**Background**

Test laboratories and pilot plants hold process equipment far below zero for days at a time. They need a floor-standing, air-cooled, ultra-low-temperature recirculating chiller that pumps silicone oil through their equipment. We expect to sell 150 a year.

**Goals**

- Oil at any set temperature from -70 to -20 °C, held within 0.2 K.
- Cooling of 1.1 kW at -20 °C and 0.75 kW at -60 °C, in a 25 °C room.
- At least 7 L/min at a pump pressure of 1.2 bar.
- Takes a 5 L can of oil, with at least 0.5 L free above it.
- Runs day and night unattended. Low or overheated oil stops it until someone resets it.
- No oil drips, no moisture gets into the oil, and no meltwater reaches the room's floor.
- Filled, drained and cleaned of dust from outside.

**Constraints**

- Stands in a bay 600 mm wide and 1,000 mm deep, including whatever projects behind. The console is at most 1,250 mm high on its feet, hoses not counted.
- At most 200 kg dry, with casters and side panels on.
- 230 V, 60 Hz, single phase, from a 30 A outlet: at most 24 A running.
- Supply and return: 1/2 NPT male, pointing up, 80 mm apart. Serial link: nine-pin D-sub.
- Customers fit their own casters (four M8 holes on 64 x 44 mm) and side panels (four 6 mm pins a side, 272 mm apart).
- Non-flammable refrigerants only (ASHRAE 34 class A1).
- No opening that lets a 12 mm finger reach live or moving parts.
- Works cost up to 9,000 dollars, and tooling up to 40,000 dollars in all.

We build laboratory refrigeration equipment. We have machining, sheet metal, tube, welding, brazing, charging and wiring shops, and regular suppliers of castings, forgings, mouldings, formed plastics, rubber, springs, gears, plating, coating and circuit boards.

**Design reasoning**

**What the brief asks of the machine**

Oil at -70 °C needs refrigerant some 10 K colder. I size the cold side for oil at -80 °C, with refrigerant near -88 °C, to keep a margin. The worst cases are full cooling in a 25 °C room, a warm standstill with all refrigerant as gas, and a start with cold, thick oil.

**1. Getting from 25 °C to -88 °C**

One stage loses. R404A boils at about -46 °C at atmospheric pressure, so at -88 °C its compressor would draw from deep vacuum. R508B suits the cold end but cannot condense against a 25 °C room. So there are two closed circuits. R404A gives its heat to the room and cools a plate exchanger, in which R508B condenses. Both are class A1. The price is a high global warming potential.

The interstage exchanger passes about 340 W/K, so 1.7 kW takes 1,700 / 340 = 5 K. Both exchangers are bought brazed plate units.

**2. Holding 0.2 K without stopping compressors**

Switching compressors on and off loses, because each must wait three minutes before a restart. They run on, and the controller opens a liquid valve and a hot-gas valve in turn. Its probe reaches 60 mm into a well through which the whole supply flow rises.

**3. Where the R508B goes when everything is warm**

At rest the low stage is all gas. Its 0.33 kg charge is 3.5 mol. Even if all of it lay in the tank, about 7 L at 45 °C, this gives 3.5 x 8.314 x 318 / 0.007 = 1.3 MPa, half the tank's 26 bar rating. The tank is 152.4 mm steel tube with a 2 mm wall: 2.6 x 150.4 / 4 = 98 MPa in the plain wall. On the line through its two 13 mm holes, 52 mm apart, it is 98 x 52 / 39 = 130 MPa, counting nothing for the sockets welded into them. S235 yields at 235 MPa. A dump valve opens to the tank at 21 bar, the low stage cuts out at 23, and the relief valve opens at 26.

**4. Two compressors in a 600 mm bay**

Each foot plate takes 224.5 x 233.5 mm.

- Side by side across the widest cabinet, they use at least 449 of about 510 mm and leave 61 mm for a pump 165 mm across.
- One behind the other in the deepest cabinet, they leave about 144 mm for a cold box that needs 190 mm.

So I stack them: the high stage on the floor, the low stage on a shelf at 378 mm. A welded frame of 25.4 x 3 mm square tube carries both and leaves the sides open for service. A load-bearing sheet cabinet would close those sides.

**5. Shedding 3.3 kW under a shelf**

The condenser stands at the front below the shelf. Its face is only 290 x 300 mm, or 0.087 m², so it is four rows deep. With 6.7 m² of fin I estimate 185 W/K: 3,300 / 185 = 18 K, which means condensing at 43 °C in a 25 °C room. A welded duct keeps the cabinet's warm air out of the coil. The grille unscrews from outside for cleaning.

**6. A pump with no shaft seal**

A rubbing seal in oil at -70 °C would ice up and drip. A vertical pump hung in the tank would need a long shaft through the lid, where moist air enters. I use a centrifugal pump driven by magnets through a 1 mm stainless can. The coupling holds 4 N m against the motor's 2.5 N m peak.

The 97 mm impeller at 3,450 rpm has a tip speed of 17.5 m/s. Ideal pressure is 940 x 17.5² = 2.9 bar, and I expect about half of it. The bearings have ceramic balls and run in the oil. The can and casing seals are spring-energised PTFE, since rubber would be stiff at this temperature.

**7. Oil that vents itself**

The reservoir's bottom lies 351 mm above the pump's axis, so the pump is always flooded. From the riser's foot the pipe never falls on its way through the evaporator to the supply port, and air leaves by itself. The return ends under the surface.

The reservoir's bore is 136.7 mm. Five litres stand 341 mm deep, and 146 mm stays free below the lid plug, or 2.1 L. The lid has a soft O-ring in the warm neck and a two-way breather that is otherwise shut.

Five litres of oil shrink by about 0.5 L between 25 and -70 °C, and the air above them shrinks too. Together they draw in up to 2.6 x 298 / 203 - 2.1 = 1.7 L of room air. At 14 mg of water a litre, a bare breather would let in 24 mg each time. So it draws through a cartridge with 15 g of silica gel, which screws into the lid plug from above. At a tenth of its own weight the gel holds 1,500 mg, the water of about 60 coolings. It also takes up some from the room at rest, and its colour shows when it is spent.

The coolant pipes are welded stainless steel, silver-brazed at the evaporator. Two unions and a bellows let the pump come out.

**8. Cold surfaces in a warm cabinet**

The exchangers are bolted to their stand through 10 mm phenolic pads, inside 19 mm foam walls. Coolant pipes wear about 25 mm of foam and the reservoir's side 40 mm. The pump casing's rim gets only 9 mm and will frost. Pans under the pump head and the cold box hold meltwater until the condenser's warm air dries it.

**9. Mains parts and faults**

The electrical box sits above the pump motor, away from the reservoir, behind a guard with 4.5 mm holes. The mains switch, controller and hour meter sit outside it under the console, where a hand can reach up until the side panels are on. They are bought with finger-safe terminals: these lie at most 10 mm apart, so no wire hole admits a 12 mm finger. Running current adds up to 7 + 7 + 2.6 + 0.9 + 0.4 = 17.9 A. The level switch, its 40 °C limit and the high-stage pressure switch release a latch that only an interruption of the mains restores.

**10. One large cover on a small tooling budget**

The top needs a sloping console and a spill tray in one skin of 735 x 534 mm. An injection mould that size would use up the tooling budget, and folded steel would need welded, ground corners. Thermoforming needs one single-sided tool. The sheet is V0 ABS, since mains terminals lie under it.

**How each family is made at 150 a year**

- Frame: sawn and drilled tube, laser-cut plates; welded, then coated. Caster plates are 8 mm thick, to be tapped M8.
- Panels, brackets and electrical box: lasered or punched, then bent at simple radii. No press dies.
- Pump casing and impeller: investment cast in 316, with stock on the machined faces. Most other pump parts are turned; the back plate's bearing bore and casing spigot share one chucking.
- Vessels: sawn tube and spun heads, welded.
- Condenser: stamped aluminium fins on copper hairpins.
- Refrigerant lines: bent copper tube and a few 304 capillaries, brazed. Coolant lines: bent 304.
- Foam: flat walls cut from sheet, pump covers moulded.
- Bought: compressors, motors, exchangers, magnetic coupling, bearings, seals, valves, drying cartridge, switches, controller, hoses.

**Order of assembly**

1. Weld and coat the frame.
2. Fit tank and oil-filled separator, front panel, condenser with fan, compressors and receiver.
3. Braze the lines to both exchangers on the bench, test them, set them in, then braze the remaining lines.
4. Hang the reservoir. Slide in the pump with its bellows pressed down and close both unions.
5. Leak test, evacuate and charge; close the foam boxes and sleeves.
6. Fit the wired cover, electrical box, loom and guard.
7. Fit rear panel, drain hose, grille, lid and loop hose; run against a heat load.

**Check against the brief**

- -70 to -20 °C, within 0.2 K: to be tested.
- 1.1 kW at -20 °C and 0.75 kW at -60 °C: to be tested; I estimate 1.3 and 0.85 kW.
- 7 L/min at 1.2 bar: to be tested; expected near 1.5 bar.
- 5 L with 0.5 L free: met, 2.1 L free.
- Running day and night: to be tested. Stop until reset: missed. Low level and oil above 40 °C do stop it, but a power cut clears the latch as well; the timer board needs one that outlasts a cut, with a reset button.
- Drips and meltwater: to be tested. No rotating seal is left, but the pump's pan holds only about 0.08 L. The frost of a run of several days must be reckoned against that, and the pan enlarged if it is more. Behind the rear panel the drain hose falls 80 mm, bare and with no pan below. Cold oil can sink into it and frost it, so it needs a foam sleeve or a rise before the fall.
- Moisture in the oil: to be tested. The cartridge dries the air that the breather lets in, but it needs regular renewal, and an open lid still lets in room air; how dry the oil then stays is not yet known.
- Fill, drain and clean from outside: met, but roughly 0.1 L of oil stays in the pump and in the dip of its discharge pipe.
- Bay: met, 534 of 600 mm wide and about 865 of 1,000 mm deep over the drain valve. Console: met, 1,094 of 1,250 mm.
- Mass: met, 177 of 200 kg with casters and side panels.
- Current: met, 17.9 of 24 A.
- Ports, serial socket, caster holes and panel pins: met, with 1/2 NPT male upward 80 mm apart, nine-pin D-sub, four M8 on 64 x 44 mm, and four 6 mm pins a side 272 mm apart.
- Class A1: met.
- Finger openings: met at the meshes and the console. The largest hole in the meshes is 7.5 mm square, and the mains terminals that a hand can reach under the console are finger-safe. Not shown at the electrical box's 22 mm grommets: the gap beside each loom must be checked, and the bore reduced if a finger enters.
- Cost: not costed. Quotes for the parts and for the fin, casting, foam and forming tools must be set against 9,000 and 40,000 dollars. Thermoforming, die-free panels and bought exchangers serve it.

Other trade-offs:

- Charge and capillary need trimming on the first machine.
- From about 0.45 kg of R508B the dump valve would stay open, and the oil would get no colder than about -70 °C.
- At light load both stages run in slight vacuum. How deep is still to be worked out, since the suction switch stops the high stage below -0.3 bar.
- The alarm lamp lights for the first minutes after switching on.
- The liquid valve's coil comes off before the pump does.

design.py (build123d, millimetres) builds the pieces and their assembly, and ends with product, the parts list, where each made piece names the folder of its shop programs. Its other words: bodies: what moves as one, the first standing still; joins: how the copies of a body hold; joints: a tree, each at 0 in the pose drawn; holds_by: the pair that keeps a setting, or hand, or load; stops: copies that meet at the end of a range; loops: pins that close a linkage; couples: gears, screws, belts and cables; order: each copy with the way it comes from, and how far; show: about six seconds of the product at work; comes_out: pulls right out; along: threaded on before the wire is fixed; yearly: how many are made in a year; spec: the ratings, loads, sizes and flows of such a product; drives: what moves each axis; tools: tool points with their payload; unit: two parts of one bought reducer or screw; harnesses: wires and cables with their ends, holds and runs, cut to length; fills: oil, gas, sand, potting or vacuum in a vessel, not drawn. Part 1 of 8:

FILE: design.py
"""Ultra-low-temperature recirculating chiller: two-stage cascade, air-cooled, with a magnet-driven coolant pump.

+x is the console end, -y the side with pump and electrics. It stands on its caster plates, both sides open for service.
"""
import math
from collections import namedtuple

from build123d import *
from build123d.topology import SkipClean


PX, NX, PY, NY, UP, DOWN = (1, 0, 0), (-1, 0, 0), (0, 1, 0), (0, -1, 0), (0, 0, 1), (0, 0, -1)
CUT, SIDES = Mode.SUBTRACT, (-1, 1)

# Pipe threads: outside diameter, pitch
NPT_1_2, R_1_4, R_3_8, R_3_4, G_1_2, G_3_4 = (21.3, 1.814), (13.16, 1.337), (16.66, 1.337), (26.44, 1.814), (20.96, 1.814), (26.44, 1.814)
TAP_DRILL = {R_1_4: 11.8, R_3_8: 15, R_3_4: 24.25}
PIPE_TAPER, FULL_AT = 16, {NPT_1_2: 9.5, R_1_4: 6, R_3_8: 6.4, R_3_4: 9.5}  # ASME B1.20.1 and ISO 7-1: 1 in 16, and full size this far from the tip

# Fixings: M5 screws go into the welded frame's rivet nuts, M4 screws into the sheets' clinch nuts
FRAME_HOLE, RIVET_HOLE, RIVET_THREAD, CLINCH_HOLE = 6, 7, (4, 10), 5.4
TUBE_SPACER_D, TUBE_SPACER_L = 8, 25  # carries a screw's pull across a tube to its far wall

# Frame
TUBE, TUBE_WALL, TUBE_R = 25.4, 3, 4
FRAME_L, FRAME_W, FRAME_H = 711, 495, 914
PAD_T, CASTER_T, PLATE_T = 2, 8, 3
BASE_Z = PAD_T + CASTER_T
FLOOR_Z, TOP_Z = BASE_Z + TUBE, BASE_Z + FRAME_H
END_X, SIDE_Y = FRAME_L / 2, FRAME_W / 2
POST_X, POST_Y = END_X - TUBE / 2, SIDE_Y - TUBE / 2
IN_X, IN_Y = END_X - TUBE, SIDE_Y - TUBE
RAIL_Z = (BASE_Z + TUBE / 2, TOP_Z - TUBE / 2)
CROSS_X, CROSS_Z = IN_X - TUBE / 2, (365, 642)
RIB, RIB_WALL, RIB_R, RIB_X = 19.05, 1.5, 2.5, 180
CASTERS = [(sx * 305, sy * 207) for sx in SIDES for sy in SIDES]
DECK_END, DECK_LIP = -108, 24
EARTH_X, RAIL_SCREW_X, RAIL_HOLE_X = -7, -174, 246
DRIP_X, DRIP_Y, DRIP_T, DRIP_HOLE = (-181, 6), (TUBE_R - SIDE_Y, -100), 1.2, (-77, -POST_Y)
PAN_AT, PAN_SIZE, PAN_T, PAN_DRAFT = Vector(-113, -160, FLOOR_Z + DRIP_T), (134, 100, 8), 1.6, 10  # under the pump head

# Compressors and their shelf
MOUNT = 190.5
SHELF_Z, SHELF_TOP = CROSS_Z[0], CROSS_Z[0] + TUBE / 2
SHELF_X = (-122, CROSS_X - TUBE / 2)
STUB_X, STUB_L, SHELF_HOLE_X = SHELF_X[0] - TUBE / 2, 86, 2
LEG, LEG_TOP = Vector(-74, -52, FLOOR_Z), 466
BOX_RAIL = Vector(0, LEG.Y - TUBE, SHELF_TOP + TUBE / 2)
SHELF_Y, SHELF_STEP, SHELF_RIB_X, SHELF_PASS = (-12, -86), 104, (LEG.X, 116), (180, 195)  # the plate is wider beyond its step
SEAT_T, GROMMET_H, FOOT_T, LIP_H, WASHER_T = 1.5, 20, 3, 6, 2
MOUNT_H = SEAT_T + GROMMET_H + FOOT_T + LIP_H
HIGH = Vector(-6, 104, FLOOR_Z + SEAT_T + GROMMET_H)
LOW = Vector(-11, 112, SHELF_TOP + SEAT_T + GROMMET_H)
HIGH_FENCE, LOW_FENCE, FENCE_COVER = ((-15, 45), (-121, -100), (70, 135)), ((-20, 45), (-120, -95), (195, 265)), 22  # round the motor's pins
MOUNTS = [(c.X + sx * MOUNT / 2, c.Y + sy * MOUNT / 2, z) for c, z in ((HIGH, FLOOR_Z), (LOW, SHELF_TOP)) for sx in SIDES for sy in SIDES]
# Each compressor has one cylinder of 33 cm3 along its shell's long axis, which lies across the cabinet
SHELL_TURN = 90
STAGES = {"High": Pos(HIGH) * Rot(0, 0, SHELL_TURN), "Low": Pos(LOW) * Rot(0, 0, SHELL_TURN)}
PISTON_D, PISTON_X, THROW, ROD_L, ROD_T, CYLINDER_Z, OIL_FILM = 42, (-14, 18), 12, 52, 12, 180, 0.06
STATOR_D, ROTOR_D, STATOR_Z, THRUST_Z, JOURNAL_D, CRANK_PIN_D, WRIST_PIN_D = 140, 64, (36, 120), 160, 20, 18, 10
HERMETIC_T, HEAD_OUTLET = 4, Vector(93, 12, CYLINDER_Z - 18)

# End panels
PANEL_T, BEND_R = 1.2, 1.5
FRONT_W, FRONT_H, FRONT_D, STRIP_W, STRIP_T = 526, 912, 15, 38, 5
STRIP_Y = FRONT_W / 2 - PANEL_T - STRIP_W / 2
PIN_Y, PIN_THREAD, PANEL_Z = 255, (-6, -1.1), [52 + 272 * k for k in range(4)]
REAR_T = 1.5
REAR_X = -END_X - REAR_T
VENT_PITCH, FRONT_HOLE, REAR_HOLE = 10, 7.5, 6  # the end panels' mesh is coarser than the guard's
REAR_VENTS = [(-210, 47, 15, 5), (0, 47, 21, 5), (-140, 97, 35, 5), (-210, 147, 42, 42), (-120, 567, 33, 18), (-210, 747, 42, 14)]  # left, bottom, columns, rows
WINDOW_Y, WINDOW_Z, WINDOW_W, WINDOW_H = -168, 657, 78, 134
OPTION_T, OPTION_PLUG_Z, OPTION_CAP_Z, TRIM_T = 1.5, 689, 628, 1.5
OPTION_SCREWS = [(WINDOW_Y, WINDOW_Z + s * 76) for s in SIDES]
CORD_AT, CORD_D = (-38, 54), 12

# Top cover and console
COVER_X, COVER_W, COVER_T = (-362, 373), 534, 3
COVER_Z, DECK_Z = TOP_Z + 0.5, 978
SKIRT_DRAFT, SIDE_DRAFT, COVER_R, RIDGE_R = 3, 8, 8, 11
RIDGE_X, RIDGE_H, SLOPES = 206, 121, (52, 43)  # where the console's rear and front slope would meet
CONSOLE_X = [RIDGE_X + s * RIDGE_H / math.tan(math.radians(slope)) for s, slope in zip(SIDES, SLOPES)]
TRAY_X, TRAY_Y, TRAY_DEPTH, TRAY_R = -330, (-234, 8), 8, 6
COVER_SCREW_X, BLOCK_H = 140, 22
INSERT_D, INSERT_L = 6, 9.5
FACIA_W, FACIA_H, FACIA_T, FACIA_DOWN = 241, 124, 1.5, 78  # the plates' middle, measured down from the ridge
CONNECTOR_Y, CONTROL_Y = 104, -114
FACIA_FIXINGS = [(sx * 111, sy * 54) for sx in SIDES for sy in SIDES]
SERIAL_AT, SERIAL_PITCH, SQUARE_AT = (-69, 24), 25, (-69, -28)
LARGE_AT, SMALL_AT, MEDIUM_AT = (0, 24), (55.5, 24), (0, -28)
LARGE_HOLE, MEDIUM_HOLE, SMALL_HOLE, SQUARE_HOLE = 32, 22, 19, 28
CONTROLLER_AT, SWITCH_AT, SWITCH_HOLE, SWITCH_NOTCH = (40, 2), (-72, -28), 22.5, 3.2  # the switch's hole is to IEC 60947-5-1
METER_AT, LAMP_AT = (86, 28), (166, 24)
FACIA_EARTHS = [(80, -36), (-24, 10)]  # on the connector plate and the control plate
CONTROLLER_CUT, METER_CUT, LAMP_CUT = (92, 45), (45, 22), (44, 12)  # the controller's is 1/8 DIN

# Reservoir and ports
RESERVOIR = Vector(-222, -122, 475)
SHELL_D, SHELL_T, NECK_Z = 139.7, 1.5, 995
JACKET_D, JACKET_TOP, JACKET_END_T, JACKET_SLOT = 220, 897, 25, 13
HANGER_D, HANGER_PCD, HANGER_T = 184, 166, 6
HANGER_Z = TOP_Z - PLATE_T - 2 * HANGER_T
COLLAR_D, NECK_FOAM_Z = 198, (TOP_Z + 4, DECK_Z - TRAY_DEPTH - COVER_T)  # foam round the flange and the neck
OUTLET, OUTLET_Z = (-270, -150), 425
LID_D, LID_H, LID_T, LID_R, PLUG_H = 146, 21, 1, 2, 30
PLUG_THREAD, PLUG_DRILL, BREATHER_X, VENT_D = 18, 24, 50, 3
DRYER_D, DRYER_L, DRYER_THREAD, DRYER_COLLAR = 28, 55, 9, (14, 4)  # its collar reaches through the lid and seals on the plug
LID_CORD, LID_GLAND, LID_GROOVE_W, LID_SEAL_Z = 4, 3.5, 5.4, -14  # a soft ring squeezed by an eighth, so that the lid pulls out with about 40 N
LEAD_IN, LEAD_IN_ANGLE = 3.5, 15  # in the reservoir's mouth, which is wider there than the ring
PORT_X, RETURN_Y, SUPPLY_Y = -243, 110, 190
PORTS = [(PORT_X, RETURN_Y), (PORT_X, SUPPLY_Y)]
PORT_Z, PORT_TOP, PORT_FLATS, PORT_COLLAR, BUSH_T, BUSH_HOLE, PORT_HOLE = 890, 1003, 27, 12, 6, 30, 36
PORT_FOAM_Z = 898  # where the lines' sleeves end
PORT_PLATE = Vector(PORT_X, (RETURN_Y + SUPPLY_Y) / 2, DECK_Z)
PORT_PLATE_SCREWS = [(sx * 44, sy * 76) for sx in SIDES for sy in SIDES]
RETURN_Z = 843
RETURN_WAY = Vector(PORT_X - RESERVOIR.X, RETURN_Y - RESERVOIR.Y).normalized()
RETURN_AT = Vector(RESERVOIR.X, RESERVOIR.Y, RETURN_Z)
RETURN_REACH, RETURN_END_Z = (42, 162), 545  # from the reservoir's axis; it ends under the lowest oil level
LEVEL, LEVEL_THREAD, LEVEL_NUT, LEVEL_TAIL = Vector(-190, -110, RESERVOIR.Z + PLATE_T), (10, 1), (14, 5), (-13, -32)
LEVEL_STEM_D, LEVEL_FLOAT_D, LEVEL_FLOAT_Z, LEVEL_LIFT, LEVEL_FOAM_HOLE = 8, 40, (90, 126), 8, 18

# Pump: lengths run from the motor's flange toward the inlet
SHAFT_HEIGHT, SHOULDER_U, FOOT_SETBACK, FOOT_PITCH = 88.9, 5, 69.85, (76.2, 124)  # NEMA 56C: D, the shaft's shoulder, BA, 2F and 2E
PUMP = Vector(-32, -169, FLOOR_Z + SHAFT_HEIGHT)
C_FACE_D, C_SPIGOT, C_PCD, C_THREAD, MOTOR_SHAFT_D, MOTOR_KEY = 165, 114.3, 149.2, (9.53, 1.588), 15.88, 4.76  # NEMA 56C, bolts 3/8-16
MOTOR_FEET = [(PUMP.X - SHOULDER_U + FOOT_SETBACK + k * FOOT_PITCH[0], PUMP.Y + s * FOOT_PITCH[1] / 2) for s in SIDES for k in (0, 1)]
RAIL_BUSH_D, RAIL_BUSH_L = 11, 15
LANTERN_D, LANTERN_WALL, LANTERN_U = 101.6, 2, (8, 103)
LANTERN_SEAT = LANTERN_D / 2 - LANTERN_WALL - 0.2
HUB_D, HUB_BORE, HUB_U, HUB_SCREW_U, HUB_KEYWAY, MAGNET_D, MAGNET_U = 40, 15.9, (5, 53), 32, (4.8, 10.2), 76, (66, 90)
CAN_BORE, CAN_WALL, CAN_FLANGE, CAN_U = 56, 1, (76, 4), (59, 62)
CASING_D, CASING_BORE, CASING_WALL, CASING_PCD, BOSS_D = 126, 101, 5, 115, 36
BACK_U, CASING_U, SPIGOT_U, CASING_END, BOSS_END, SEAL_DEPTH = 113, 119, 122.5, 143, 168, 1.45
SEAL_STEP, SEAL_W = 2.7, 2.4  # gland and section of the 1/16 in face seals
BEARING_BORE, BEARING_D, BEARING_W, BEARING_U = 10, 26, 8, (93, 111)  # bearings 6000
BEARING_SEAT = BEARING_D + 0.02  # G6: at -80 C the housing has closed on the rings by 0.015
CIRCLIP_D, CIRCLIP_T, CIRCLIP_U = 27.2, 1.2, BEARING_U[1] + BEARING_W  # DIN 472
ROTOR_U, IMPELLER_U, SHROUD_U, IMPELLER_D = (74, BEARING_U[0]), (CIRCLIP_U, 137), (125.5, 128), 97
VANES, VANE_T, VANE_LINE = 6, 2.5, [(17, 0), (33, -32), (52, -51)]  # radius and angle
BACK_VANE_U, BALANCE_TURN = SPIGOT_U + 0.5, 25  # the back vanes' edges, and where the first balance hole lies between two of them
DISCHARGE_U, DISCHARGE_OFFSET, DISCHARGE_DIP, DISCHARGE_BORE = 131, 44, 30, 11
SPOUT_W, SPOUT_END, SPOUT_THREAD, NIPPLE_HEX, NIPPLE_L = 23, 50, 10, (5, 10), 21  # along the discharge
SPOUT_Y = (-DISCHARGE_OFFSET - SPOUT_W / 2, SPOUT_W / 2 - DISCHARGE_OFFSET)
DISCHARGE = PUMP + Vector(-DISCHARGE_U, 0, DISCHARGE_OFFSET).rotate(Axis.X, -DISCHARGE_DIP)
DISCHARGE_WAY = Vector(PY).rotate(Axis.X, -DISCHARGE_DIP)
INLET_U, INLET_CAP_U, INLET_CAP_END, INLET_D, DRAIN_U = 268, 238, 297, 34, (286, 292)
INLET_BORE, DRAIN_BORE, INLET_FLAT, INLET_FLAT_START, INLET_SEAT, INLET_SOCKET = 18, 5, 13, 14, 11, (19.2, 16.5)
GASKET_T, COLLAR_T, TAIL_L, UNION_THREAD, UNION_BODY_L = 1.5, 3, 10, 8, 22  # flat-face unions, whose nuts squeeze the gaskets from 2 to 1.5
UNION_FACE = SPOUT_END + NIPPLE_L + GASKET_T
PUMP_JACKET = [(79, 16), (76, 70), (76, 94), (72, 128), (72, 160), (66, 184), (56, 196)]
PUMP_TIES, JACKET_SEAM = [(76, 80), (72, 153)], 18  # the seam lies that many degrees above the axis, on the open side
BELLOWS_L, BELLOWS_D, BELLOWS_PITCH, BELLOWS_FOLDS, BELLOWS_T = 80, 28, 4, 16, 0.2

# Cold box
FOAM_T, COOLANT_FOAM_D, DOWN_FOAM_D = 19, 63, 66
COLD_X, COLD_Y, COLD_TOP = (-261, -128), (0, 157), 756
COLD_MID = sum(COLD_Y) / 2
COIL_BOX_X, COIL_BOX_Y, COIL_BOX_TOP = (-318, COLD_X[1]), (COLD_MID - 93, COLD_MID + 93), 278
COLD_Z = (COIL_BOX_TOP + FOAM_T, COLD_TOP)
STAND_X, STAND_W, STAND_T, STAND_TOP = COLD_X[1] - FOAM_T, 118, 2, 730
STAND_SCREWS = [(COLD_X[1] + 8, COLD_MID + s * 32) for s in SIDES]
COLD_PAN_X, COLD_PAN_Y, COLD_PAN_TONGUE, COLD_PAN_H, COLD_PAN_T = (-329, -121), (-25, 216), (-105, 112), 14, 1.7  # its tongue takes the stand's foot
STAND_FOOT, STAND_FLANGE, COLD_FLOOR = (33, 80), 16, FLOOR_Z + COLD_PAN_T  # stand and box stand in the pan
STAND_TIE, STAND_TIE_W = Vector(SHELF_X[0] + 12, COLD_MID, SHELF_TOP - PLATE_T), 30
EVAP_Y, EVAP_Z, EVAP_STUD_Z = (COLD_MID - 36, COLD_MID + 36), (457, 700), (508, 648)  # coolant side first
EVAP_SIZE, CHANNELS, CHANNEL_PITCH, CHANNEL_GAP = (68, 110, 289), 25, 2.4, 2
SOCKET_X, RISER_X, NOZZLE = COLD_X[0] + 8, -324, Vector(-232, EVAP_Y[1], EVAP_Z[0] + 10)
BREAK_T, BREAK_SIZE, BREAK_R, STUD_L, NUT_HOLE, SLIT = 10, (60, 30), 4, 20, 14, 0.3  # the thermal break between exchangers and stand
PLATES_X, STUB_SOCKET = STAND_X - STAND_T - BREAK_T, 8  # both exchangers' backs
# The interstage condenser has 0.34 m2 and about 340 W/K: its 1.7 kW at full load take 5 K
INTERSTAGE, INTERSTAGE_SIZE = Vector(PLATES_X, 95, 159), (EVAP_SIZE[0], 78, 208)
INTERSTAGE_Y, INTERSTAGE_Z, INTERSTAGE_STUD_Z = ([middle + s * half for s in SIDES] for middle, half in ((INTERSTAGE.Y, 21), (INTERSTAGE.Z, 86), (INTERSTAGE.Z, 50)))  # high stage first
EXCHANGER_STUDS = [*[(COLD_MID, z) for z in EVAP_STUD_Z], *[(INTERSTAGE.Y, z) for z in INTERSTAGE_STUD_Z]]
TAIL_X, VALVE_X, REAR_LINE_X, STUB_END_Y = -231, -272, -338, COIL_BOX_Y[0]
WRAP_T, WRAP_W, WRAP_Z = 3, 60, (426, 680)

# Condenser and fan
# 6.7 m2 of fin in 0.3 m3/s of air shed about 185 W/K: 3.3 kW at full load condense at 43 C in a room of 25 C
COIL_TUBE, TUBE_PITCH, ROW_TUBES, ROW_PITCH, ROWS = 9.53, 30, 10, 22, 4
LAST_ROW, CROSS_PITCH = ROWS - 1, math.hypot(ROW_PITCH, TUBE_PITCH / 2)
FIN_X, FIN_Y, FIN_Z, FIN_T, FINS, STACKS = (328 - ROWS * ROW_PITCH, 328), (-75, 215), (44, 344), 0.2, 18, 8
PASSES = [[(FIN_X[1] - ROW_PITCH * (row + 0.5), FIN_Z[0] + TUBE_PITCH * (k + 0.75 - row % 2 / 2)) for k in range(ROW_TUBES)] for row in range(ROWS)]
FIN_PITCH = (FIN_Y[1] - FIN_Y[0]) / (FINS * STACKS)
END_PLATE_T, END_PLATE_X = 1.5, 221
TUBE_END_Y, LINE_Y, SOCKET = FIN_Y[1] + 4, SIDE_Y - 4, 6
HAIRPIN_LEG, RETURN_LEG = TUBE_END_Y - FIN_Y[0] + END_PLATE_T, 9
HAIRPINS = [(row[k], row[k + 1]) for row in PASSES for k in range(0, ROW_TUBES, 2)]
RETURNS = [(PASSES[row][k], PASSES[row][k + 1]) for row in range(ROWS) for k in range(1, ROW_TUBES - 1, 2) if (row, k) != (LAST_ROW, 5)]  # the last row's top four tubes are the desuperheater
CROSSOVERS = [(PASSES[row + 1][-(row % 2)], PASSES[row][-(row % 2)]) for row in range(LAST_ROW)]  # the gas works forward, against the air
CONDENSER_FEET, CONDENSER_SCREW_X = (FIN_Y[0] - 14, POST_Y), (233, 281)
CONDENSER_SCREWS = [(x, y) for y in CONDENSER_FEET for x in CONDENSER_SCREW_X]
SHROUD_X, SHROUD_END = 210, FIN_X[0] - 2
SHROUD_SCREWS = [(SHROUD_END - 8, z) for z in (94, 294)]
FAN = Vector(SHROUD_X, sum(FIN_Y) / 2, sum(FIN_Z) / 2)
FAN_D, GUARD_PCD, GUARD_DEPTH, FAN_MOTOR_PCD = 254, 316, 22, 124
FAN_EAR_T, FAN_BOSS_H, FAN_SHAFT_L, FAN_HUB_L = 2, 6, 27, 14
FAN_MOTOR_D, FAN_MOTOR_L, FAN_EARTH_R, FAN_LEAD_U, BUSH_L = 110, 63, 28, 45, 6
FRONT_X, AIR_WINDOW, GRILLE_SIZE, DUCT_GAP = END_X + FRONT_D, FIN_Y[1] - FIN_Y[0], (336, 324), 1
GRILLE_VENTS, GRILLE_SCREWS = [(-AIR_WINDOW / 2, -AIR_WINDOW / 2, *[AIR_WINDOW // VENT_PITCH] * 2)], [(sx * 159, sy * 110) for sx in SIDES for sy in SIDES]

# Vessels and valves
Vessel = namedtuple("Vessel", "at d length head crown knuckle")  # where its foot stands, its shell, and the height and radii of its heads
TANK_D, SEPARATOR_D, LUG_REACH = 152.4, 101.6, 16.5
TANK = Vessel(Vector(CROSS_X - LUG_REACH - TANK_D / 2, 16, SHELF_TOP), TANK_D, 370, 42, 110, 28)
SEPARATOR = Vessel(Vector(CROSS_X - LUG_REACH - SEPARATOR_D / 2, 168, SHELF_TOP), SEPARATOR_D, 200, 30, 80, 18)
VESSEL_LUGS = [Vector(CROSS_X, vessel.at.Y, CROSS_Z[1] - TUBE / 2) for vessel in (TANK, SEPARATOR)]
RECEIVER = Vessel(Vector(148, 198, FLOOR_Z), 76.2, 140, 24, 60, 14)
VESSEL_T, HEAD_T, VESSEL_FOOT_H, HEAD_FLAT, HEAD_HOLE, FOOT_THREAD = 2, 3, 18, 32, 10, 14.5
HEAD_BOSS_H, HEAD_BOSS_HOLE, LINE_OFFSET = 10, 23, 7  # a boss takes the two lines of separator or receiver
WELD_SOCKET_D, WELD_SOCKET_L, DUMP_H, TANK_DUMP_H, TANK_RELIEF_H, RECEIVER_RELIEF_H = 13, 10, 184, 352, 300, 124  # above the shell's lower edge
TANK_TOP, SEPARATOR_TOP, RECEIVER_TOP = (v.at + (0, 0, VESSEL_FOOT_H + 2 * v.head + v.length) for v in (TANK, SEPARATOR, RECEIVER))
TANK_SEAM, SEPARATOR_SEAM, RECEIVER_SEAM = (v.at + (0, 0, VESSEL_FOOT_H + v.head) for v in (TANK, SEPARATOR, RECEIVER))
GAS_HOLE, LIQUID_HOLE, ACCESS_H, RECEIVER_ACCESS = 8, 6.5, 100, Vector(NX).rotate(Axis.Z, -15)
# The sockets in the vessels' shells: the copy that each is welded in, the seat of its tube, and the way out
WELD_SOCKETS = [(shell, seam + way * (vessel.d / 2) + (0, 0, high), way) for shell, vessel, seam, high, way in (
    ("Separator shell-1", SEPARATOR, SEPARATOR_SEAM, DUMP_H, Vector(NX)), ("Tank shell-1", TANK, TANK_SEAM, TANK_DUMP_H, Vector(NX)),
    ("Tank shell-1", TANK, TANK_SEAM, TANK_RELIEF_H, Vector(NX)), ("Receiver shell-1", RECEIVER, RECEIVER_SEAM, RECEIVER_RELIEF_H, RECEIVER_ACCESS))]
DUMP_VALVE = Vector(168, SEPARATOR.at.Y, 670)
BAFFLE_T, BAFFLE_H = 2, (125, 147, 169)  # above the shell's lower edge
# The separator's float valve: x runs along the needle toward the vessel's axis
FLOAT_H, FLOAT_D, FLOAT_X, FLOAT_SWING = 30, 50, 20, 18
FLOAT_VALVE = SEPARATOR.at + (0, 0, VESSEL_FOOT_H + SEPARATOR.head + FLOAT_H)
SEAT_BODY_X, SEAT_BODY_D, SEAT_SPIGOT, SEAT_X, SEAT_BORE = (-60, -24), 24, 12, -51, 0.8
NEEDLE_D, NEEDLE_NECK, LEVER_T, LEVER_SLOT, PIVOT, PIVOT_D, NOSE_D, NOSE_Z = 6, 2, 2.5, 3, Vector(-30, 0, 8.5), 2, 2.8, 2.5
NEEDLE_LIFT = (PIVOT.Z - NOSE_Z) * math.sin(math.radians(FLOAT_SWING))
LEVER_TAIL = 12
GAS_TEE, GAS_VALVE, LIQUID_VALVE, VALVE_SEAT = Vector(-168, -18, 340), Vector(-123, LEG.Y, 290), Vector(-203, -77, 176), 19
GAS_COIL, LIQUID_COIL, STEM, LINE_FOAM_D, GAS_FOAM_END = (44, 42), (36, 46), (20, 50), 20, 64
PLUNGER_D, PLUNGER_Z, PLUNGER_LIFT, ORIFICE = 7, (5, 32), 2, 2  # in both solenoid valves
EXPANSION_VALVE, EXPANSION_BODY = Vector(VALVE_X, LIQUID_VALVE.Y, 214), ((-14, 10), (-9, 9), (-10, 9))
BULB_D, BULB_Y, STRAP_T, STRAP_W, THERMOSTAT_Y = 12, (6, 58), 0.5, 10, (14, 50)
BULB_LEAD_D, BULB_STRAP_Y, THERMOSTAT_STRAP_Y = 1.6, (11, 31), 27
HIGH_DRIER_D, HIGH_DRIER_SEAT, LOW_DRIER_D, LOW_DRIER_SEAT, DRIER_FOAM_D = 42, 49, 19, 39, 38
DRIER_CLIP_T, DRIER_CLIP_W, DRIER_CLIP_REACH = 2, 20, 30
HIGH_DRIER, LOW_DRIER = Vector(RECEIVER.at.X, 70, FLOOR_Z + DRIER_CLIP_T + HIGH_DRIER_D / 2), Vector(-282, 66, COLD_Z[0] + DRIER_FOAM_D / 2)
DRIER_BOLT = Vector(HIGH_DRIER.X - DRIER_CLIP_REACH, HIGH_DRIER.Y, FLOOR_Z)
GAS_VALVE_FOOT = GAS_VALVE - (0, 0, 12)
GAS_VALVE_BOLT = Vector(LEG.X - TUBE / 2, LEG.Y, GAS_VALVE_FOOT.Z - 16)  # holds its bracket to the inner leg
LINE_CLAMP, CLAMP_OFFSET, CLAMP_SIZE, CLAMP_PLATE_T = Vector(SHELF_RIB_X[1], 100, SHELF_TOP - PLATE_T - RIB), 10, (28, 30), 6  # its bolt, under a shelf rib
CLAMP_H, GAS_LINE_X = 2 * (LINE_CLAMP.Z - CLAMP_PLATE_T - GAS_TEE.Z), LINE_CLAMP.X - CLAMP_OFFSET
CLIP_POST, CLIP_POST_TOP = Vector(75, BOX_RAIL.Y, SHELF_TOP + TUBE), 815  # carries both sensing tubes
CLIP_Z, CLIP_SIZE, CLIP_X = (420, 600, 700, 800), 12, [CLIP_POST.X + s * 5 for s in SIDES]
CLIP_Y = CLIP_POST.Y + (RIB + CLIP_SIZE) / 2

# Electrics
BOX_X, BOX_Y, BOX_Z = (32, IN_X - TUBE), (-242, -108), (232, 884)
BOX = Vector(sum(BOX_X) / 2, BOX_Y[1], sum(BOX_Z) / 2)
BOX_W, BOX_D, BOX_H = BOX_X[1] - BOX_X[0], BOX_Y[1] - BOX_Y[0], BOX_Z[1] - BOX_Z[0]
BOX_FLOOR, BOX_BACK = BOX_Z[0] + PANEL_T, BOX_Y[1] - PANEL_T
GUARD_PITCH, GUARD_HOLE, GUARD_FOLD, BOX_LIP = 7, 4.5, 14, 20
GUARD_VENTS = [(-129.5, -309, 37, 88), (-129.5, -323, 3, 2), (-87.5, -323, 25, 2), (108.5, -323, 3, 2)]  # the lowest rows leave out the two screws
BOX_VENTS, BOX_SIDE = [(BOX_D - 72, -308, 8, 88)], Plane((BOX_W / 2, 0, 0), x_dir=UP, z_dir=NX)
THUMB_SCREWS = [(s * 124, BOX_H / 2 - 10) for s in SIDES]
GUARD_SCREWS = [(s * 97, 10 - BOX_H / 2) for s in SIDES]
BOX_SCREWS = [(y, z) for z in CROSS_Z for y in (-141, -119)]
GROMMET_Y, VALVES_Y = -150, -130
BOX_GROMMETS = [(GROMMET_Y, 700), (VALVES_Y, 481), (GROMMET_Y, 400), (GROMMET_Y, 300)]
STAY_X, STAY_Z = 42, 374
PART_SHELF_T, PART_SHELF_D = 2, 124
PART_SHELVES, TOP_SHELF = [(x, z) for z in (607, 421) for x in (122, 247)], (184, 722)
SHELF_SCREWS = [(x + s * half, z - 13) for (x, z), half in zip([*PART_SHELVES, TOP_SHELF], (32, 32, 32, 32, 95)) for s in SIDES]
EAR_T = 2.5
CONTACTOR_AT, CONTACTOR_EARS = (0, -70), [(0, -38), (0, 38)]
RELAY_AT, RELAY_EARS = (0, -100), [(-32, 0), (32, 0)]
RUN_CAP_AT, START_CAP_AT = (-22, -32), (24, -50)
TERMINALS_AT, TERMINAL_EARS = (30, -100), [(-69, 0), (69, 0)]
TRANSFORMER_AT, TRANSFORMER_EARS = (58, -40), [(-40, 0), (40, 0)]
BOARD_AT, BOARD_SIZE, BOARD_T, STANDOFF_H = (-52, -44), (110, 70), 1.6, 10
BOARD_HOLES = [(sx * 50, sy * 30) for sx in SIDES for sy in SIDES]
BREAKER_AT, BREAKER_EARS = (85, -168), [(0, -48), (0, 48)]
FUSES_AT, FUSE_EARS = (158, -156), [(0, -34), (0, 34)]
SSR_AT, SSR_EARS = (235, -160), [(0, -23.8), (0, 23.8)]
PUMP_RELAY_AT, PUMP_RELAY_EARS = (281, -160), [(0, -31), (0, 31)]
FLOOR_PARTS = [(BREAKER_AT, BREAKER_EARS), (FUSES_AT, FUSE_EARS), (SSR_AT, SSR_EARS), (PUMP_RELAY_AT, PUMP_RELAY_EARS)]
EARTH_STUDS, NUT_H, EARTH_NUT_H, LUG_T = [(52, -128), (125, -214)], 4.7, 3.2, 1
TERMINAL_WAYS, FUSE_WAYS = [10 * k - 55 for k in range(12)], [13 * k - 39 for k in range(7)]
TAB_ROWS = {"a": 10, "b": 0, "c": -10}
LOOM_Y, LOOM_Z, MOUNT_T = -200, (370, 455, 540, 625, 708, 790), 5
RISER_TIE, BACK_TIE, SHELF_TIE = (BOX_X[0], -150, 780), (50, BOX.Y, 503), (185, -200, TOP_SHELF[1] - PART_SHELF_T)
RELAY_TIE = Vector(215, BOX_BACK, 335)
SLOPE_TIES = [(-1, -45, 120), (-1, -150, 90), (1, 130, 90)]  # under the console's slopes
CONSOLE_TIE, CONSOLE_PLUG, PROBE_PLUG, CORD_TIES = Vector(70, -150, DECK_Z - TRAY_DEPTH - COVER_T), Vector(16, -150, 850), Vector(-60, 10, 830), (-260, -165)
SWITCH_X, SWITCH_BACK, SWITCH_Z, SWITCH_SIZE = -50, -192, (819, 683), (69, 48, 92)
SCALE_PLATE = ((-24, 14), (1 - SWITCH_SIZE[1], 2 - SWITCH_SIZE[1]), (-29, 2))
BELLOWS_SPIGOT = 28
BRACKET_W, BRACKET_T, BRACKET_END = 85, 5, 628
BRACKET_SCREW_X = [SWITCH_X + s * 28 for s in SIDES]
SWITCH_SCREW_Z = [z + s * 12.5 for z in SWITCH_Z for s in SIDES]

# Tube stock: outside diameter, wall, bend radius
COOLANT_TUBE, DOWN_TUBE, SUCTION_TUBE = (12.7, 0.9, 38), (19.05, 1.2, 57), (12.7, 0.8, 25.4)
GAS_TUBE, LIQUID_TUBE, CAPILLARY, METERING_TUBE = (7.94, 0.8, 16), (6.35, 0.8, 12.7), (2.4, 0.5, 6), (2.4, 0.4, 6)
STUB_TUBE, TAIL_TUBE, HAIRPIN_TUBE = (15.88, 1.5, 32), (GAS_TUBE[0], 0.75, 16), (COIL_TUBE, 0.75)  # the next smaller tube is brazed into each


def hank(x, y, z, half_x, half_z, lead, corners, r):
    """Corners of a flat coil about an axis along y, from the upper rear corner downward."""
    signs = [(-1, 1), (-1, -1), (1, -1), (1, 1)]
    return [(x + signs[k % 4][0] * half_x, y + lead * k / 4, z + signs[k % 4][1] * half_z, r) for k in range(corners)]


def at_pass(row, k):
    """The first two points of a line that leaves a condenser tube."""
    x, z = PASSES[row][k]
    return [(x, TUBE_END_Y - SOCKET, z), (x, LINE_Y, z)]


def arch(start, end, z):
    """Up from start, across at that height, and down to end."""
    return [tuple(start), (*tuple(start)[:2], z), (*tuple(end)[:2], z), tuple(end)]


# Centre lines, corner to corner; a fourth number is that corner's own radius
INLET_X, PUMP_BEND = PUMP.X - INLET_U, DISCHARGE + DISCHARGE_WAY * 127
BELLOWS_TOP = OUTLET_Z - GASKET_T - UNION_BODY_L
DOWN_PIPE = [(*OUTLET, BELLOWS_TOP - BELLOWS_L), (*OUTLET, 305), (INLET_X, PUMP.Y, 185), (INLET_X, PUMP.Y, PUMP.Z + INLET_SEAT)]
# The coolant rises all the way from the riser's foot to the supply port, so that the evaporator vents and drains by itself
WELL, WELL_D, WELL_BORE, WELL_Z, WELL_FOAM_D = Vector(PORT_X, SUPPLY_Y, 790), 25, 18, (-14, 56), 72
PUMP_PIPE = [tuple(DISCHARGE + DISCHARGE_WAY * (UNION_FACE + TAIL_L)), tuple(PUMP_BEND), (RISER_X, PUMP_BEND.Y, PUMP_BEND.Z), (RISER_X, PUMP_BEND.Y, 375),
             (RISER_X, EVAP_Y[0], EVAP_Z[0]), (SOCKET_X, EVAP_Y[0], EVAP_Z[0])]
SUPPLY_PIPE = [(SOCKET_X, EVAP_Y[0], EVAP_Z[1]), (RISER_X, EVAP_Y[0], EVAP_Z[1]), (RISER_X, 90, 745), (RISER_X, WELL.Y, WELL.Z), tuple(WELL - (WELL_BORE / 2, 0, 0))]
RETURN_TURN, RETURN_JOINT = (RETURN_AT + RETURN_WAY * reach for reach in RETURN_REACH)
RETURN_PIPE = [(PORT_X, RETURN_Y, PORT_Z), (PORT_X, RETURN_Y, RETURN_Z), tuple(RETURN_JOINT)]
RETURN_STUB = [tuple(RETURN_JOINT), (*RETURN_TURN, 25.4), (RETURN_TURN.X, RETURN_TURN.Y, RETURN_END_Z)]
RETURN_FOAM = [(PORT_X, RETURN_Y, PORT_FOAM_Z), RETURN_PIPE[1], tuple(RETURN_AT)]  # it is pressed against the jacket
HIGH_TAP, LOW_TAP = Vector(CLIP_X[0], LINE_Y, PASSES[LAST_ROW][5][1]), Vector(CLIP_X[1], GAS_TEE.Y, GAS_TEE.Z)  # each pressure switch senses its compressor's discharge
# The high compressor's lines hang in loops, which take its rocking at under 30 MPa a millimetre and ring above its 58 Hz
DISCHARGE_LOOP_X, DISCHARGE_LOOP_Z, SUCTION_LOOP_X, SUCTION_LOOP_Y, SUCTION_LOOP_Z = (38, -56), (65, 235), (-32, 68), -52, (85, 280)
HIGH_DISCHARGE = [*at_pass(LAST_ROW, 5), (DISCHARGE_LOOP_X[0], LINE_Y, HIGH_TAP.Z), *[(x, LINE_Y, DISCHARGE_LOOP_Z[0]) for x in DISCHARGE_LOOP_X],
                  *[(DISCHARGE_LOOP_X[1], y, DISCHARGE_LOOP_Z[1]) for y in (LINE_Y, TUBE_END_Y - SOCKET)]]
CONDENSER_LINE = [*at_pass(0, 9), *[(x, y, PASSES[0][9][1]) for x, y in ((178, LINE_Y), (RECEIVER.at.X, RECEIVER.at.Y + LINE_OFFSET))], tuple(RECEIVER_TOP + (0, LINE_OFFSET, -10))]
DIP_TUBE = [*arch(RECEIVER.at + (0, -LINE_OFFSET, 28), (HIGH_DRIER.X, 147, HIGH_DRIER.Z), 285), tuple(HIGH_DRIER + (0, HIGH_DRIER_SEAT, 0))]
LIQUID_RISER = EXPANSION_VALVE + (40, 0, 0)
HIGH_LIQUID = [tuple(HIGH_DRIER - (0, HIGH_DRIER_SEAT, 0)), *[(x, EXPANSION_VALVE.Y, HIGH_DRIER.Z) for x in (HIGH_DRIER.X, -130)], (LIQUID_RISER.X, -57, HIGH_DRIER.Z),
               (LIQUID_RISER.X, LIQUID_RISER.Y, 84), tuple(LIQUID_RISER), tuple(EXPANSION_VALVE + (VALVE_SEAT, 0, 0))]
FEED_STUB = [tuple(EXPANSION_VALVE - (0, 0, VALVE_SEAT)), (VALVE_X, EXPANSION_VALVE.Y, INTERSTAGE_Z[0]), (VALVE_X, STUB_END_Y + SOCKET, INTERSTAGE_Z[0])]
FEED_TAIL, SUCTION_STUB = ([(TAIL_X, INTERSTAGE_Y[0], z), (VALVE_X, INTERSTAGE_Y[0], z), (VALVE_X, STUB_END_Y, z)] for z in INTERSTAGE_Z)
LIQUID_TAIL = [(x, y, INTERSTAGE_Z[0]) for x, y in ((TAIL_X, INTERSTAGE_Y[1]), (REAR_LINE_X, INTERSTAGE_Y[1]), (REAR_LINE_X, 20))]
BULB_Z = INTERSTAGE_Z[1] + (STUB_TUBE[0] + BULB_D) / 2
BULB_LEAD_Z, THERMOSTAT, LEAD_PASS = BULB_Z + 11, Vector(VALVE_X, THERMOSTAT_Y[1], INTERSTAGE_Z[0] + (TAIL_TUBE[0] + BULB_D) / 2), (-270, 124)
BULB_LEAD = [tuple(EXPANSION_VALVE - (28, 0, 0)), tuple(EXPANSION_VALVE - (38, 0, 0)), (VALVE_X - 38, EXPANSION_VALVE.Y, BULB_LEAD_Z), (VALVE_X, -34, BULB_LEAD_Z),
             (VALVE_X, BULB_Y[1] + 10, BULB_LEAD_Z, 5), (VALVE_X, BULB_Y[1] + 10, BULB_Z, 5), (VALVE_X, BULB_Y[1] - 2, BULB_Z)]
HIGH_SUCTION = [*[(x, y, INTERSTAGE_Z[1]) for x, y in ((VALVE_X, STUB_END_Y + STUB_SOCKET), (VALVE_X, -50), (-125, -85), (SUCTION_LOOP_X[0], -85))],
                *[(x, SUCTION_LOOP_Y, SUCTION_LOOP_Z[0]) for x in SUCTION_LOOP_X], *[(HIGH.X + 56, y, SUCTION_LOOP_Z[1]) for y in (SUCTION_LOOP_Y, -4)]]
LOW_DISCHARGE = arch((140, 186, 570), SEPARATOR_TOP + (LINE_OFFSET, 0, -120), 750)  # ends below the separator's baffles
SEPARATOR_LINE = arch(SEPARATOR_TOP - (LINE_OFFSET, 0, 5), (*SHELF_PASS, 351), 705)
DUMP_FROM, DUMP_TO = (seat for _, seat, _ in WELD_SOCKETS[:2])
DUMP_LINE = [tuple(DUMP_FROM), (DUMP_VALVE.X, DUMP_VALVE.Y, DUMP_FROM.Z), tuple(DUMP_VALVE - (0, 0, VALVE_SEAT))]
TANK_LINE = [tuple(DUMP_VALVE + (0, 0, VALVE_SEAT)), *[(x, y, DUMP_TO.Z) for x, y in ((DUMP_VALVE.X, DUMP_VALVE.Y), (115, 110), (115, DUMP_TO.Y))], tuple(DUMP_TO)]
COOLER_STUB = [*at_pass(LAST_ROW, 9), *[(SHELF_PASS[0], y, PASSES[LAST_ROW][9][1]) for y in (LINE_Y, SHELF_PASS[1])], SEPARATOR_LINE[-1]]
GAS_LINE = [*at_pass(LAST_ROW, 6), (GAS_LINE_X, LINE_Y, PASSES[LAST_ROW][6][1]), *[(GAS_LINE_X, y, GAS_TEE.Z) for y in (LINE_Y, GAS_TEE.Y)], tuple(GAS_TEE + (SOCKET, 0, 0))]
COIL_LINE = [tuple(GAS_TEE - (SOCKET, 0, 0)), (-286, GAS_TEE.Y, GAS_TEE.Z), (REAR_LINE_X, INTERSTAGE_Y[1], GAS_TEE.Z), (REAR_LINE_X, INTERSTAGE_Y[1], INTERSTAGE_Z[1]),
             (TAIL_X, INTERSTAGE_Y[1], INTERSTAGE_Z[1])]
BYPASS_LINE = [tuple(GAS_TEE - (0, SOCKET, 0)), (GAS_TEE.X, GAS_VALVE.Y, GAS_TEE.Z), (GAS_TEE.X, GAS_VALVE.Y, GAS_VALVE.Z), tuple(GAS_VALVE - (VALVE_SEAT, 0, 0))]
LOW_LIQUID_Y, LINK_X = -105, -244
LOW_LIQUID = [tuple(Vector(LIQUID_TAIL[-1]) + (0, SOCKET, 0)), (REAR_LINE_X, LOW_LIQUID_Y, INTERSTAGE_Z[0]), (LIQUID_VALVE.X, LOW_LIQUID_Y, 62),
              (LIQUID_VALVE.X, LIQUID_VALVE.Y, 104), tuple(LIQUID_VALVE - (0, 0, VALVE_SEAT))]
VALVE_LINK = [tuple(LIQUID_VALVE + (0, 0, VALVE_SEAT)), (LIQUID_VALVE.X, LIQUID_VALVE.Y, EXPANSION_VALVE.Z), (LINK_X, LOW_LIQUID_Y - 8, EXPANSION_VALVE.Z),
              (LINK_X, LOW_LIQUID_Y - 8, LOW_DRIER.Z), (LOW_DRIER.X, -20, LOW_DRIER.Z), tuple(LOW_DRIER - (0, LOW_DRIER_SEAT, 0))]
CAPILLARY_Y, CAPILLARY_ENTRY = COLD_Y[1] + 1.5, (NOZZLE.X, 747)
LOW_CAPILLARY = [tuple(LOW_DRIER + (0, LOW_DRIER_SEAT, 0)), (LOW_DRIER.X, 182, LOW_DRIER.Z, 15), (-224, 183, 266, 20), (-138, CAPILLARY_Y, 412, 30),
                 *hank(-180, CAPILLARY_Y - 3.6, 474, 38, 38, 4.8, 11, 35)[3:], (-142, 168, 500, 30), (-242, 163, 570, 20), (-194, CAPILLARY_Y, 646, 25), (-213, CAPILLARY_Y, 690, 30),
                 *hank(-175, CAPILLARY_Y + 9.6, 704, 38, 38, -4.8, 9, 35)[:0:-1], (-213, 168, CAPILLARY_ENTRY[1]), (NOZZLE.X, 168, CAPILLARY_ENTRY[1]),
                 (NOZZLE.X, 130, CAPILLARY_ENTRY[1]), (NOZZLE.X, 130, 540, 30), (NOZZLE.X, NOZZLE.Y, 500, 30), tuple(NOZZLE)]
FEED_X, FEED_END, FEED_WAY, FEED_FOAM_D, FEED_WAIST_D, SUCTION_FOAM_D = -334, Vector(-213, 198, 440), Vector(PX).rotate(Axis.Y, 48), 40, 28, 50
FEED_LINE = [(SOCKET_X, EVAP_Y[1], EVAP_Z[0]), (FEED_X, EVAP_Y[1], EVAP_Z[0]), *[(FEED_X, y, 640) for y in (EVAP_Y[1], 182)], (FEED_X, FEED_END.Y, 520),
             (*(FEED_END - FEED_WAY * 74), 50), tuple(FEED_END)]  # its loop keeps liquid and oil out of the hot gas capillary
LOW_SUCTION = [(SOCKET_X, EVAP_Y[1], EVAP_Z[1]), (-300, EVAP_Y[1], EVAP_Z[1]), (-289.5, 150, 650, 40), (-270.5, 210, 566, 30), (-190, 239, 566, 55), (-97, 225, 698, 80),
               (-74, 196, 775, 40), (-74, LOW.Y, 775), (-28, LOW.Y, 775)]
BYPASS_CAPILLARY = [tuple(GAS_VALVE + (VALVE_SEAT, 0, 0)), (-91.5, GAS_VALVE.Y, GAS_VALVE.Z), (-91.5, -34, GAS_VALVE.Z), (-62, -34, GAS_VALVE.Z), (-62, -34, 345), (-44, -56, 385, 20),
                    (-43, -68, 480), (-120, -68, 486, 15), (-125, 30, 520, 20), (-125, 30, 742, 20), (-122, 163, 742, 15), (-110, 166, 668, 60), (-101, 181, 500, 60),
                    (-109, 186, 426, 40), (-152, 194, 402, 35), (*(FEED_END + FEED_WAY * 32), 25), tuple(FEED_END)]
OIL_CAPILLARY = [tuple(FLOAT_VALVE + (SEAT_BODY_X[0] + SOCKET, 0, 0)), (174, FLOAT_VALVE.Y, FLOAT_VALVE.Z), (150, 120, 760, 20), (25, 75, 760, 20), (25, 75, 732)]
TANK_HANK, TANK_HANK_R = Vector(TANK.at.X, TANK.at.Y + (TANK_D + CAPILLARY[0]) / 2, 775), 30  # taped to the tank's side
TANK_CAPILLARY = [tuple(TANK_TOP + (0, 0, 6)), (TANK_TOP.X, TANK_TOP.Y, 885, 20), (TANK_HANK.X - TANK_HANK_R, TANK_HANK.Y, 885, 20), *hank(*TANK_HANK, TANK_HANK_R, TANK_HANK_R, 3, 12, 27)[1:],
                  (25, 112, TANK_HANK.Z + TANK_HANK_R, 20), (25, 112, 738)]
SENSE_X, SENSE_Y, BELLOWS_Z, ENTRY_Z = SWITCH_X + SWITCH_SIZE[0] / 2 + 8, SWITCH_BACK - 20, 16, -26
SHELF_CLIP_Y, SHELF_CLIP_Z = (170, 30), SHELF_TOP - PLATE_T - CLIP_SIZE / 2

HIGH_SENSE = [tuple(HIGH_TAP + (0, 0, 2)), *[(HIGH_TAP.X, y, z, 15) for y, z in ((LINE_Y, 315), (205, SHELF_CLIP_Z), (CLIP_Y, SHELF_CLIP_Z))],
              *hank(HIGH_TAP.X + 24, CLIP_Y - 2.25, 850, -24, 24, 3, 14, 21)[3:],
              (50, -52, 826, 15), (10, -90, 850, 15), (-2, -150, 866, 15), (14, SENSE_Y, 862), (8, SENSE_Y, SWITCH_Z[0] + BELLOWS_Z), (SENSE_X, SENSE_Y, SWITCH_Z[0] + BELLOWS_Z)]
LOW_SENSE = [tuple(LOW_TAP + (0, 0, 2)), *[(LOW_TAP.X, y, 362) for y in (LOW_TAP.Y, CLIP_Y)], *hank(LOW_TAP.X + 24, CLIP_Y - 2.25, 650, -24, 24, 3, 14, 21)[3:],
             (50, -52, 626, 15), (22, -100, 626, 20), (12, SENSE_Y, 640, 12), (12, SENSE_Y, SWITCH_Z[1] + BELLOWS_Z), (SENSE_X, SENSE_Y, SWITCH_Z[1] + BELLOWS_Z)]
HOSE_D, HOSE_FOAM_D, HOSE_Z, CUFF_BORE = 18, 78, 1031, 32
WAIST_D, WAIST_W, WAISTS, CUFF_AT = 68, 8, (70, 150, 225, 290, 355, 440), 96  # where tape pinches the foam, along the hose
ELBOW_H = HOSE_Z - DECK_Z - PLATE_T
HOSE_LOOP = [(PORT_X, RETURN_Y, 1012), (PORT_X, RETURN_Y, 1030), (-274, 112, 1085), (-262, 124, 1184, 70), (-215, 140, 1247, 70), (-112, 164, 1247, 90),
             (-40, 182, 1187, 120), (-6, SUPPLY_Y, 1098, 80), (-39, SUPPLY_Y, HOSE_Z, 60)]
ELBOW = Vector(PORT_X, SUPPLY_Y, HOSE_Z)
DRAIN_BENDS, DRAIN_VALVE = [(-372, PUMP.Y, PUMP.Z), (-430, -136, 90)], Vector(-464, -116, 44)
DRAIN_WAY = (DRAIN_VALVE - DRAIN_BENDS[-1]).normalized()
STEM_D, STEM_GROOVE, FERRULE_D, FERRULE_BORE, FERRULE_LIP = 8.6, 0.5, 14, 11, 2  # the hose's ends as they are swaged
STEM_HEX, STEM_TIP, STEM_IN, STEM_THREAD, DRAIN_FOAM_D = (14, 5), 16, 9, 11, 38  # its R 1/4 end in the inlet tee
HOSE_STEM = PUMP - (DRAIN_U[1] + STEM_TIP - STEM_IN, 0, 0)
DRAIN_HOSE = [tuple(HOSE_STEM - (FERRULE_LIP, 0, 0)), *DRAIN_BENDS, tuple(DRAIN_VALVE - DRAIN_WAY * FERRULE_LIP)]
DRAIN_TUBE, DRAIN_THREAD, DRAIN_FLATS, DRAIN_BODY_L, DRAIN_SEAT, DRAIN_TAIL_L = (16, 4, 45), (10, 1.5), (17, 13), 20, 3, 18
DRAIN_NOSE_D, DRAIN_THREAD_Z, DRAIN_HEAD_Z, DRAIN_SPOUT_END, DRAIN_WAY_D, DRAIN_WAY_Z = 7, 10, (23, 28), 36, 3.5, 7
PROBE_D, PROBE_Z, PROBE_NUT_Z = 3.2, (-64, 26, 46), (11, 23)  # down from the well's mouth: tip, stem's end and sleeve's end


# ---------------------------------------------------------------- features that many pieces share

def place(point, way=UP, x_dir=None):
    """A place whose z axis points along way."""
    return Plane(Vector(point), x_dir=x_dir, z_dir=way).location


def circle_of(pcd, count, start=45):
    return [(pcd / 2 * math.cos(a), pcd / 2 * math.sin(a)) for a in (math.radians(start + 360 * k / count) for k in range(count))]


def shifted(points, by):
    return [(x + by[0], y + by[1]) for x, y in points]


def block(xs, ys, zs, mode=Mode.ADD, r=0, about=Axis.Z):
    """A box between limits, with the edges along one axis rounded."""
    box = Solid.make_box(xs[1] - xs[0], ys[1] - ys[0], zs[1] - zs[0], Plane((xs[0], ys[0], zs[0])))
    add(box.fillet(r, box.edges().filter_by(about)) if r else box, mode=mode)


def pad(width, height, zs, at=(0, 0), r=0, mode=Mode.ADD):
    block((at[0] - width / 2, at[0] + width / 2), (at[1] - height / 2, at[1] + height / 2), zs, mode, r)


def rods(starts, way, d, length, mode=Mode.ADD):
    add([Solid.make_cylinder(d / 2, length, Plane(Vector(start), z_dir=way)) for start in starts], mode=mode)


def drill(starts, way, d, depth):
    rods(starts, way, d, depth, CUT)


def disc(d, zs, at=(0, 0), mode=Mode.ADD):
    rods([(*at, zs[0])], UP, d, zs[1] - zs[0], mode)


def hexagon(flats, zs, mode=Mode.ADD):
    corners = [(x, y, zs[0]) for x, y in circle_of(flats / math.cos(math.radians(30)), 6, 0)]
    add(Solid.extrude(Face(Wire.make_polygon(corners)), (0, 0, zs[1] - zs[0])), mode=mode)


def turned(*profile, mode=Mode.ADD):
    """Revolves (radius, z) corners about z."""
    revolve(Face(Wire.make_polygon([(r, 0, z) for r, z in profile])), Axis.Z, mode=mode)


def hex_blank(flats, start, end):
    """The corners of a turned profile that chamfer a hexagon at both ends."""
    r, corner = flats / 2 - 0.2, 0.6 * flats
    fall = (corner - r) * math.tan(math.radians(30))
    return [(r, start), (corner, start + fall), (corner, end - fall), (r, end)]


def taper_end(pipe_thread, tip, way):
    """The corners of a male taper thread's crests, from its chamfered tip to where they reach full size."""
    r, full, chamfer = pipe_thread[0] / 2, FULL_AT[pipe_thread], round(0.7 * pipe_thread[1], 1)
    small = r - (full - chamfer) / PIPE_TAPER / 2
    return [(small - chamfer, tip), (small, tip + way * chamfer), (r, tip + way * full)]


def hose_tail():
    """The corners of a stem for the drain hose, down from z = 0: the ferrule locks in the first groove, and presses the liner into the others."""
    r, root = STEM_D / 2, STEM_D / 2 - STEM_GROOVE
    grooves = [corner for start in (-5, -9, -13) for corner in ((r, start), (root, start), (root, start - 2), (r, start - 2))]
    return [(root, 0), (root, -FERRULE_LIP), (r, -FERRULE_LIP), *grooves, (r, 2 - DRAIN_TAIL_L), (root, -DRAIN_TAIL_L)]


def centre_line(points, radius):
    """Straights and tangent arcs through the corners."""
    corners, edges = [Vector(*tuple(p)[:3]) for p in points], []
    last = corners[0]
    for before, corner, after, given in zip(corners, corners[1:], corners[2:], points[1:]):
        r = (*given, radius)[3]
        back, on = (before - corner).normalized(), (after - corner).normalized()
        half = math.radians(back.get_angle(on)) / 2
        start, end = corner + back * (r / math.tan(half)), corner + on * (r / math.tan(half))
        middle = corner + (back + on).normalized() * (r / math.sin(half) - r)
        edges += [Edge.make_line(last, start), Edge.make_three_point_arc(start, middle, end)]
        last = end
    return [*edges, Edge.make_line(last, corners[-1])]


def swept(edges, d, bore=0, mode=Mode.ADD):
    """A round rod or tube along the edges."""
    end = Plane(edges[0] @ 0, z_dir=edges[0] % 0)
    section = Face(Wire.make_circle(d / 2, end), [Wire.make_circle(bore / 2, end)] if bore else [])
    sweep(section, Wire(edges), mode=mode)


def from_start(points):
    """The same line with its first point at the origin."""
    return [(*(Vector(*p[:3]) - points[0][:3]), *p[3:]) for p in points]


def bent_tube(points, stock):
    d, wall, radius = stock
    with BuildPart() as tube:
        swept(centre_line(from_start(points), radius), d, d - 2 * wall)
    return tube.part
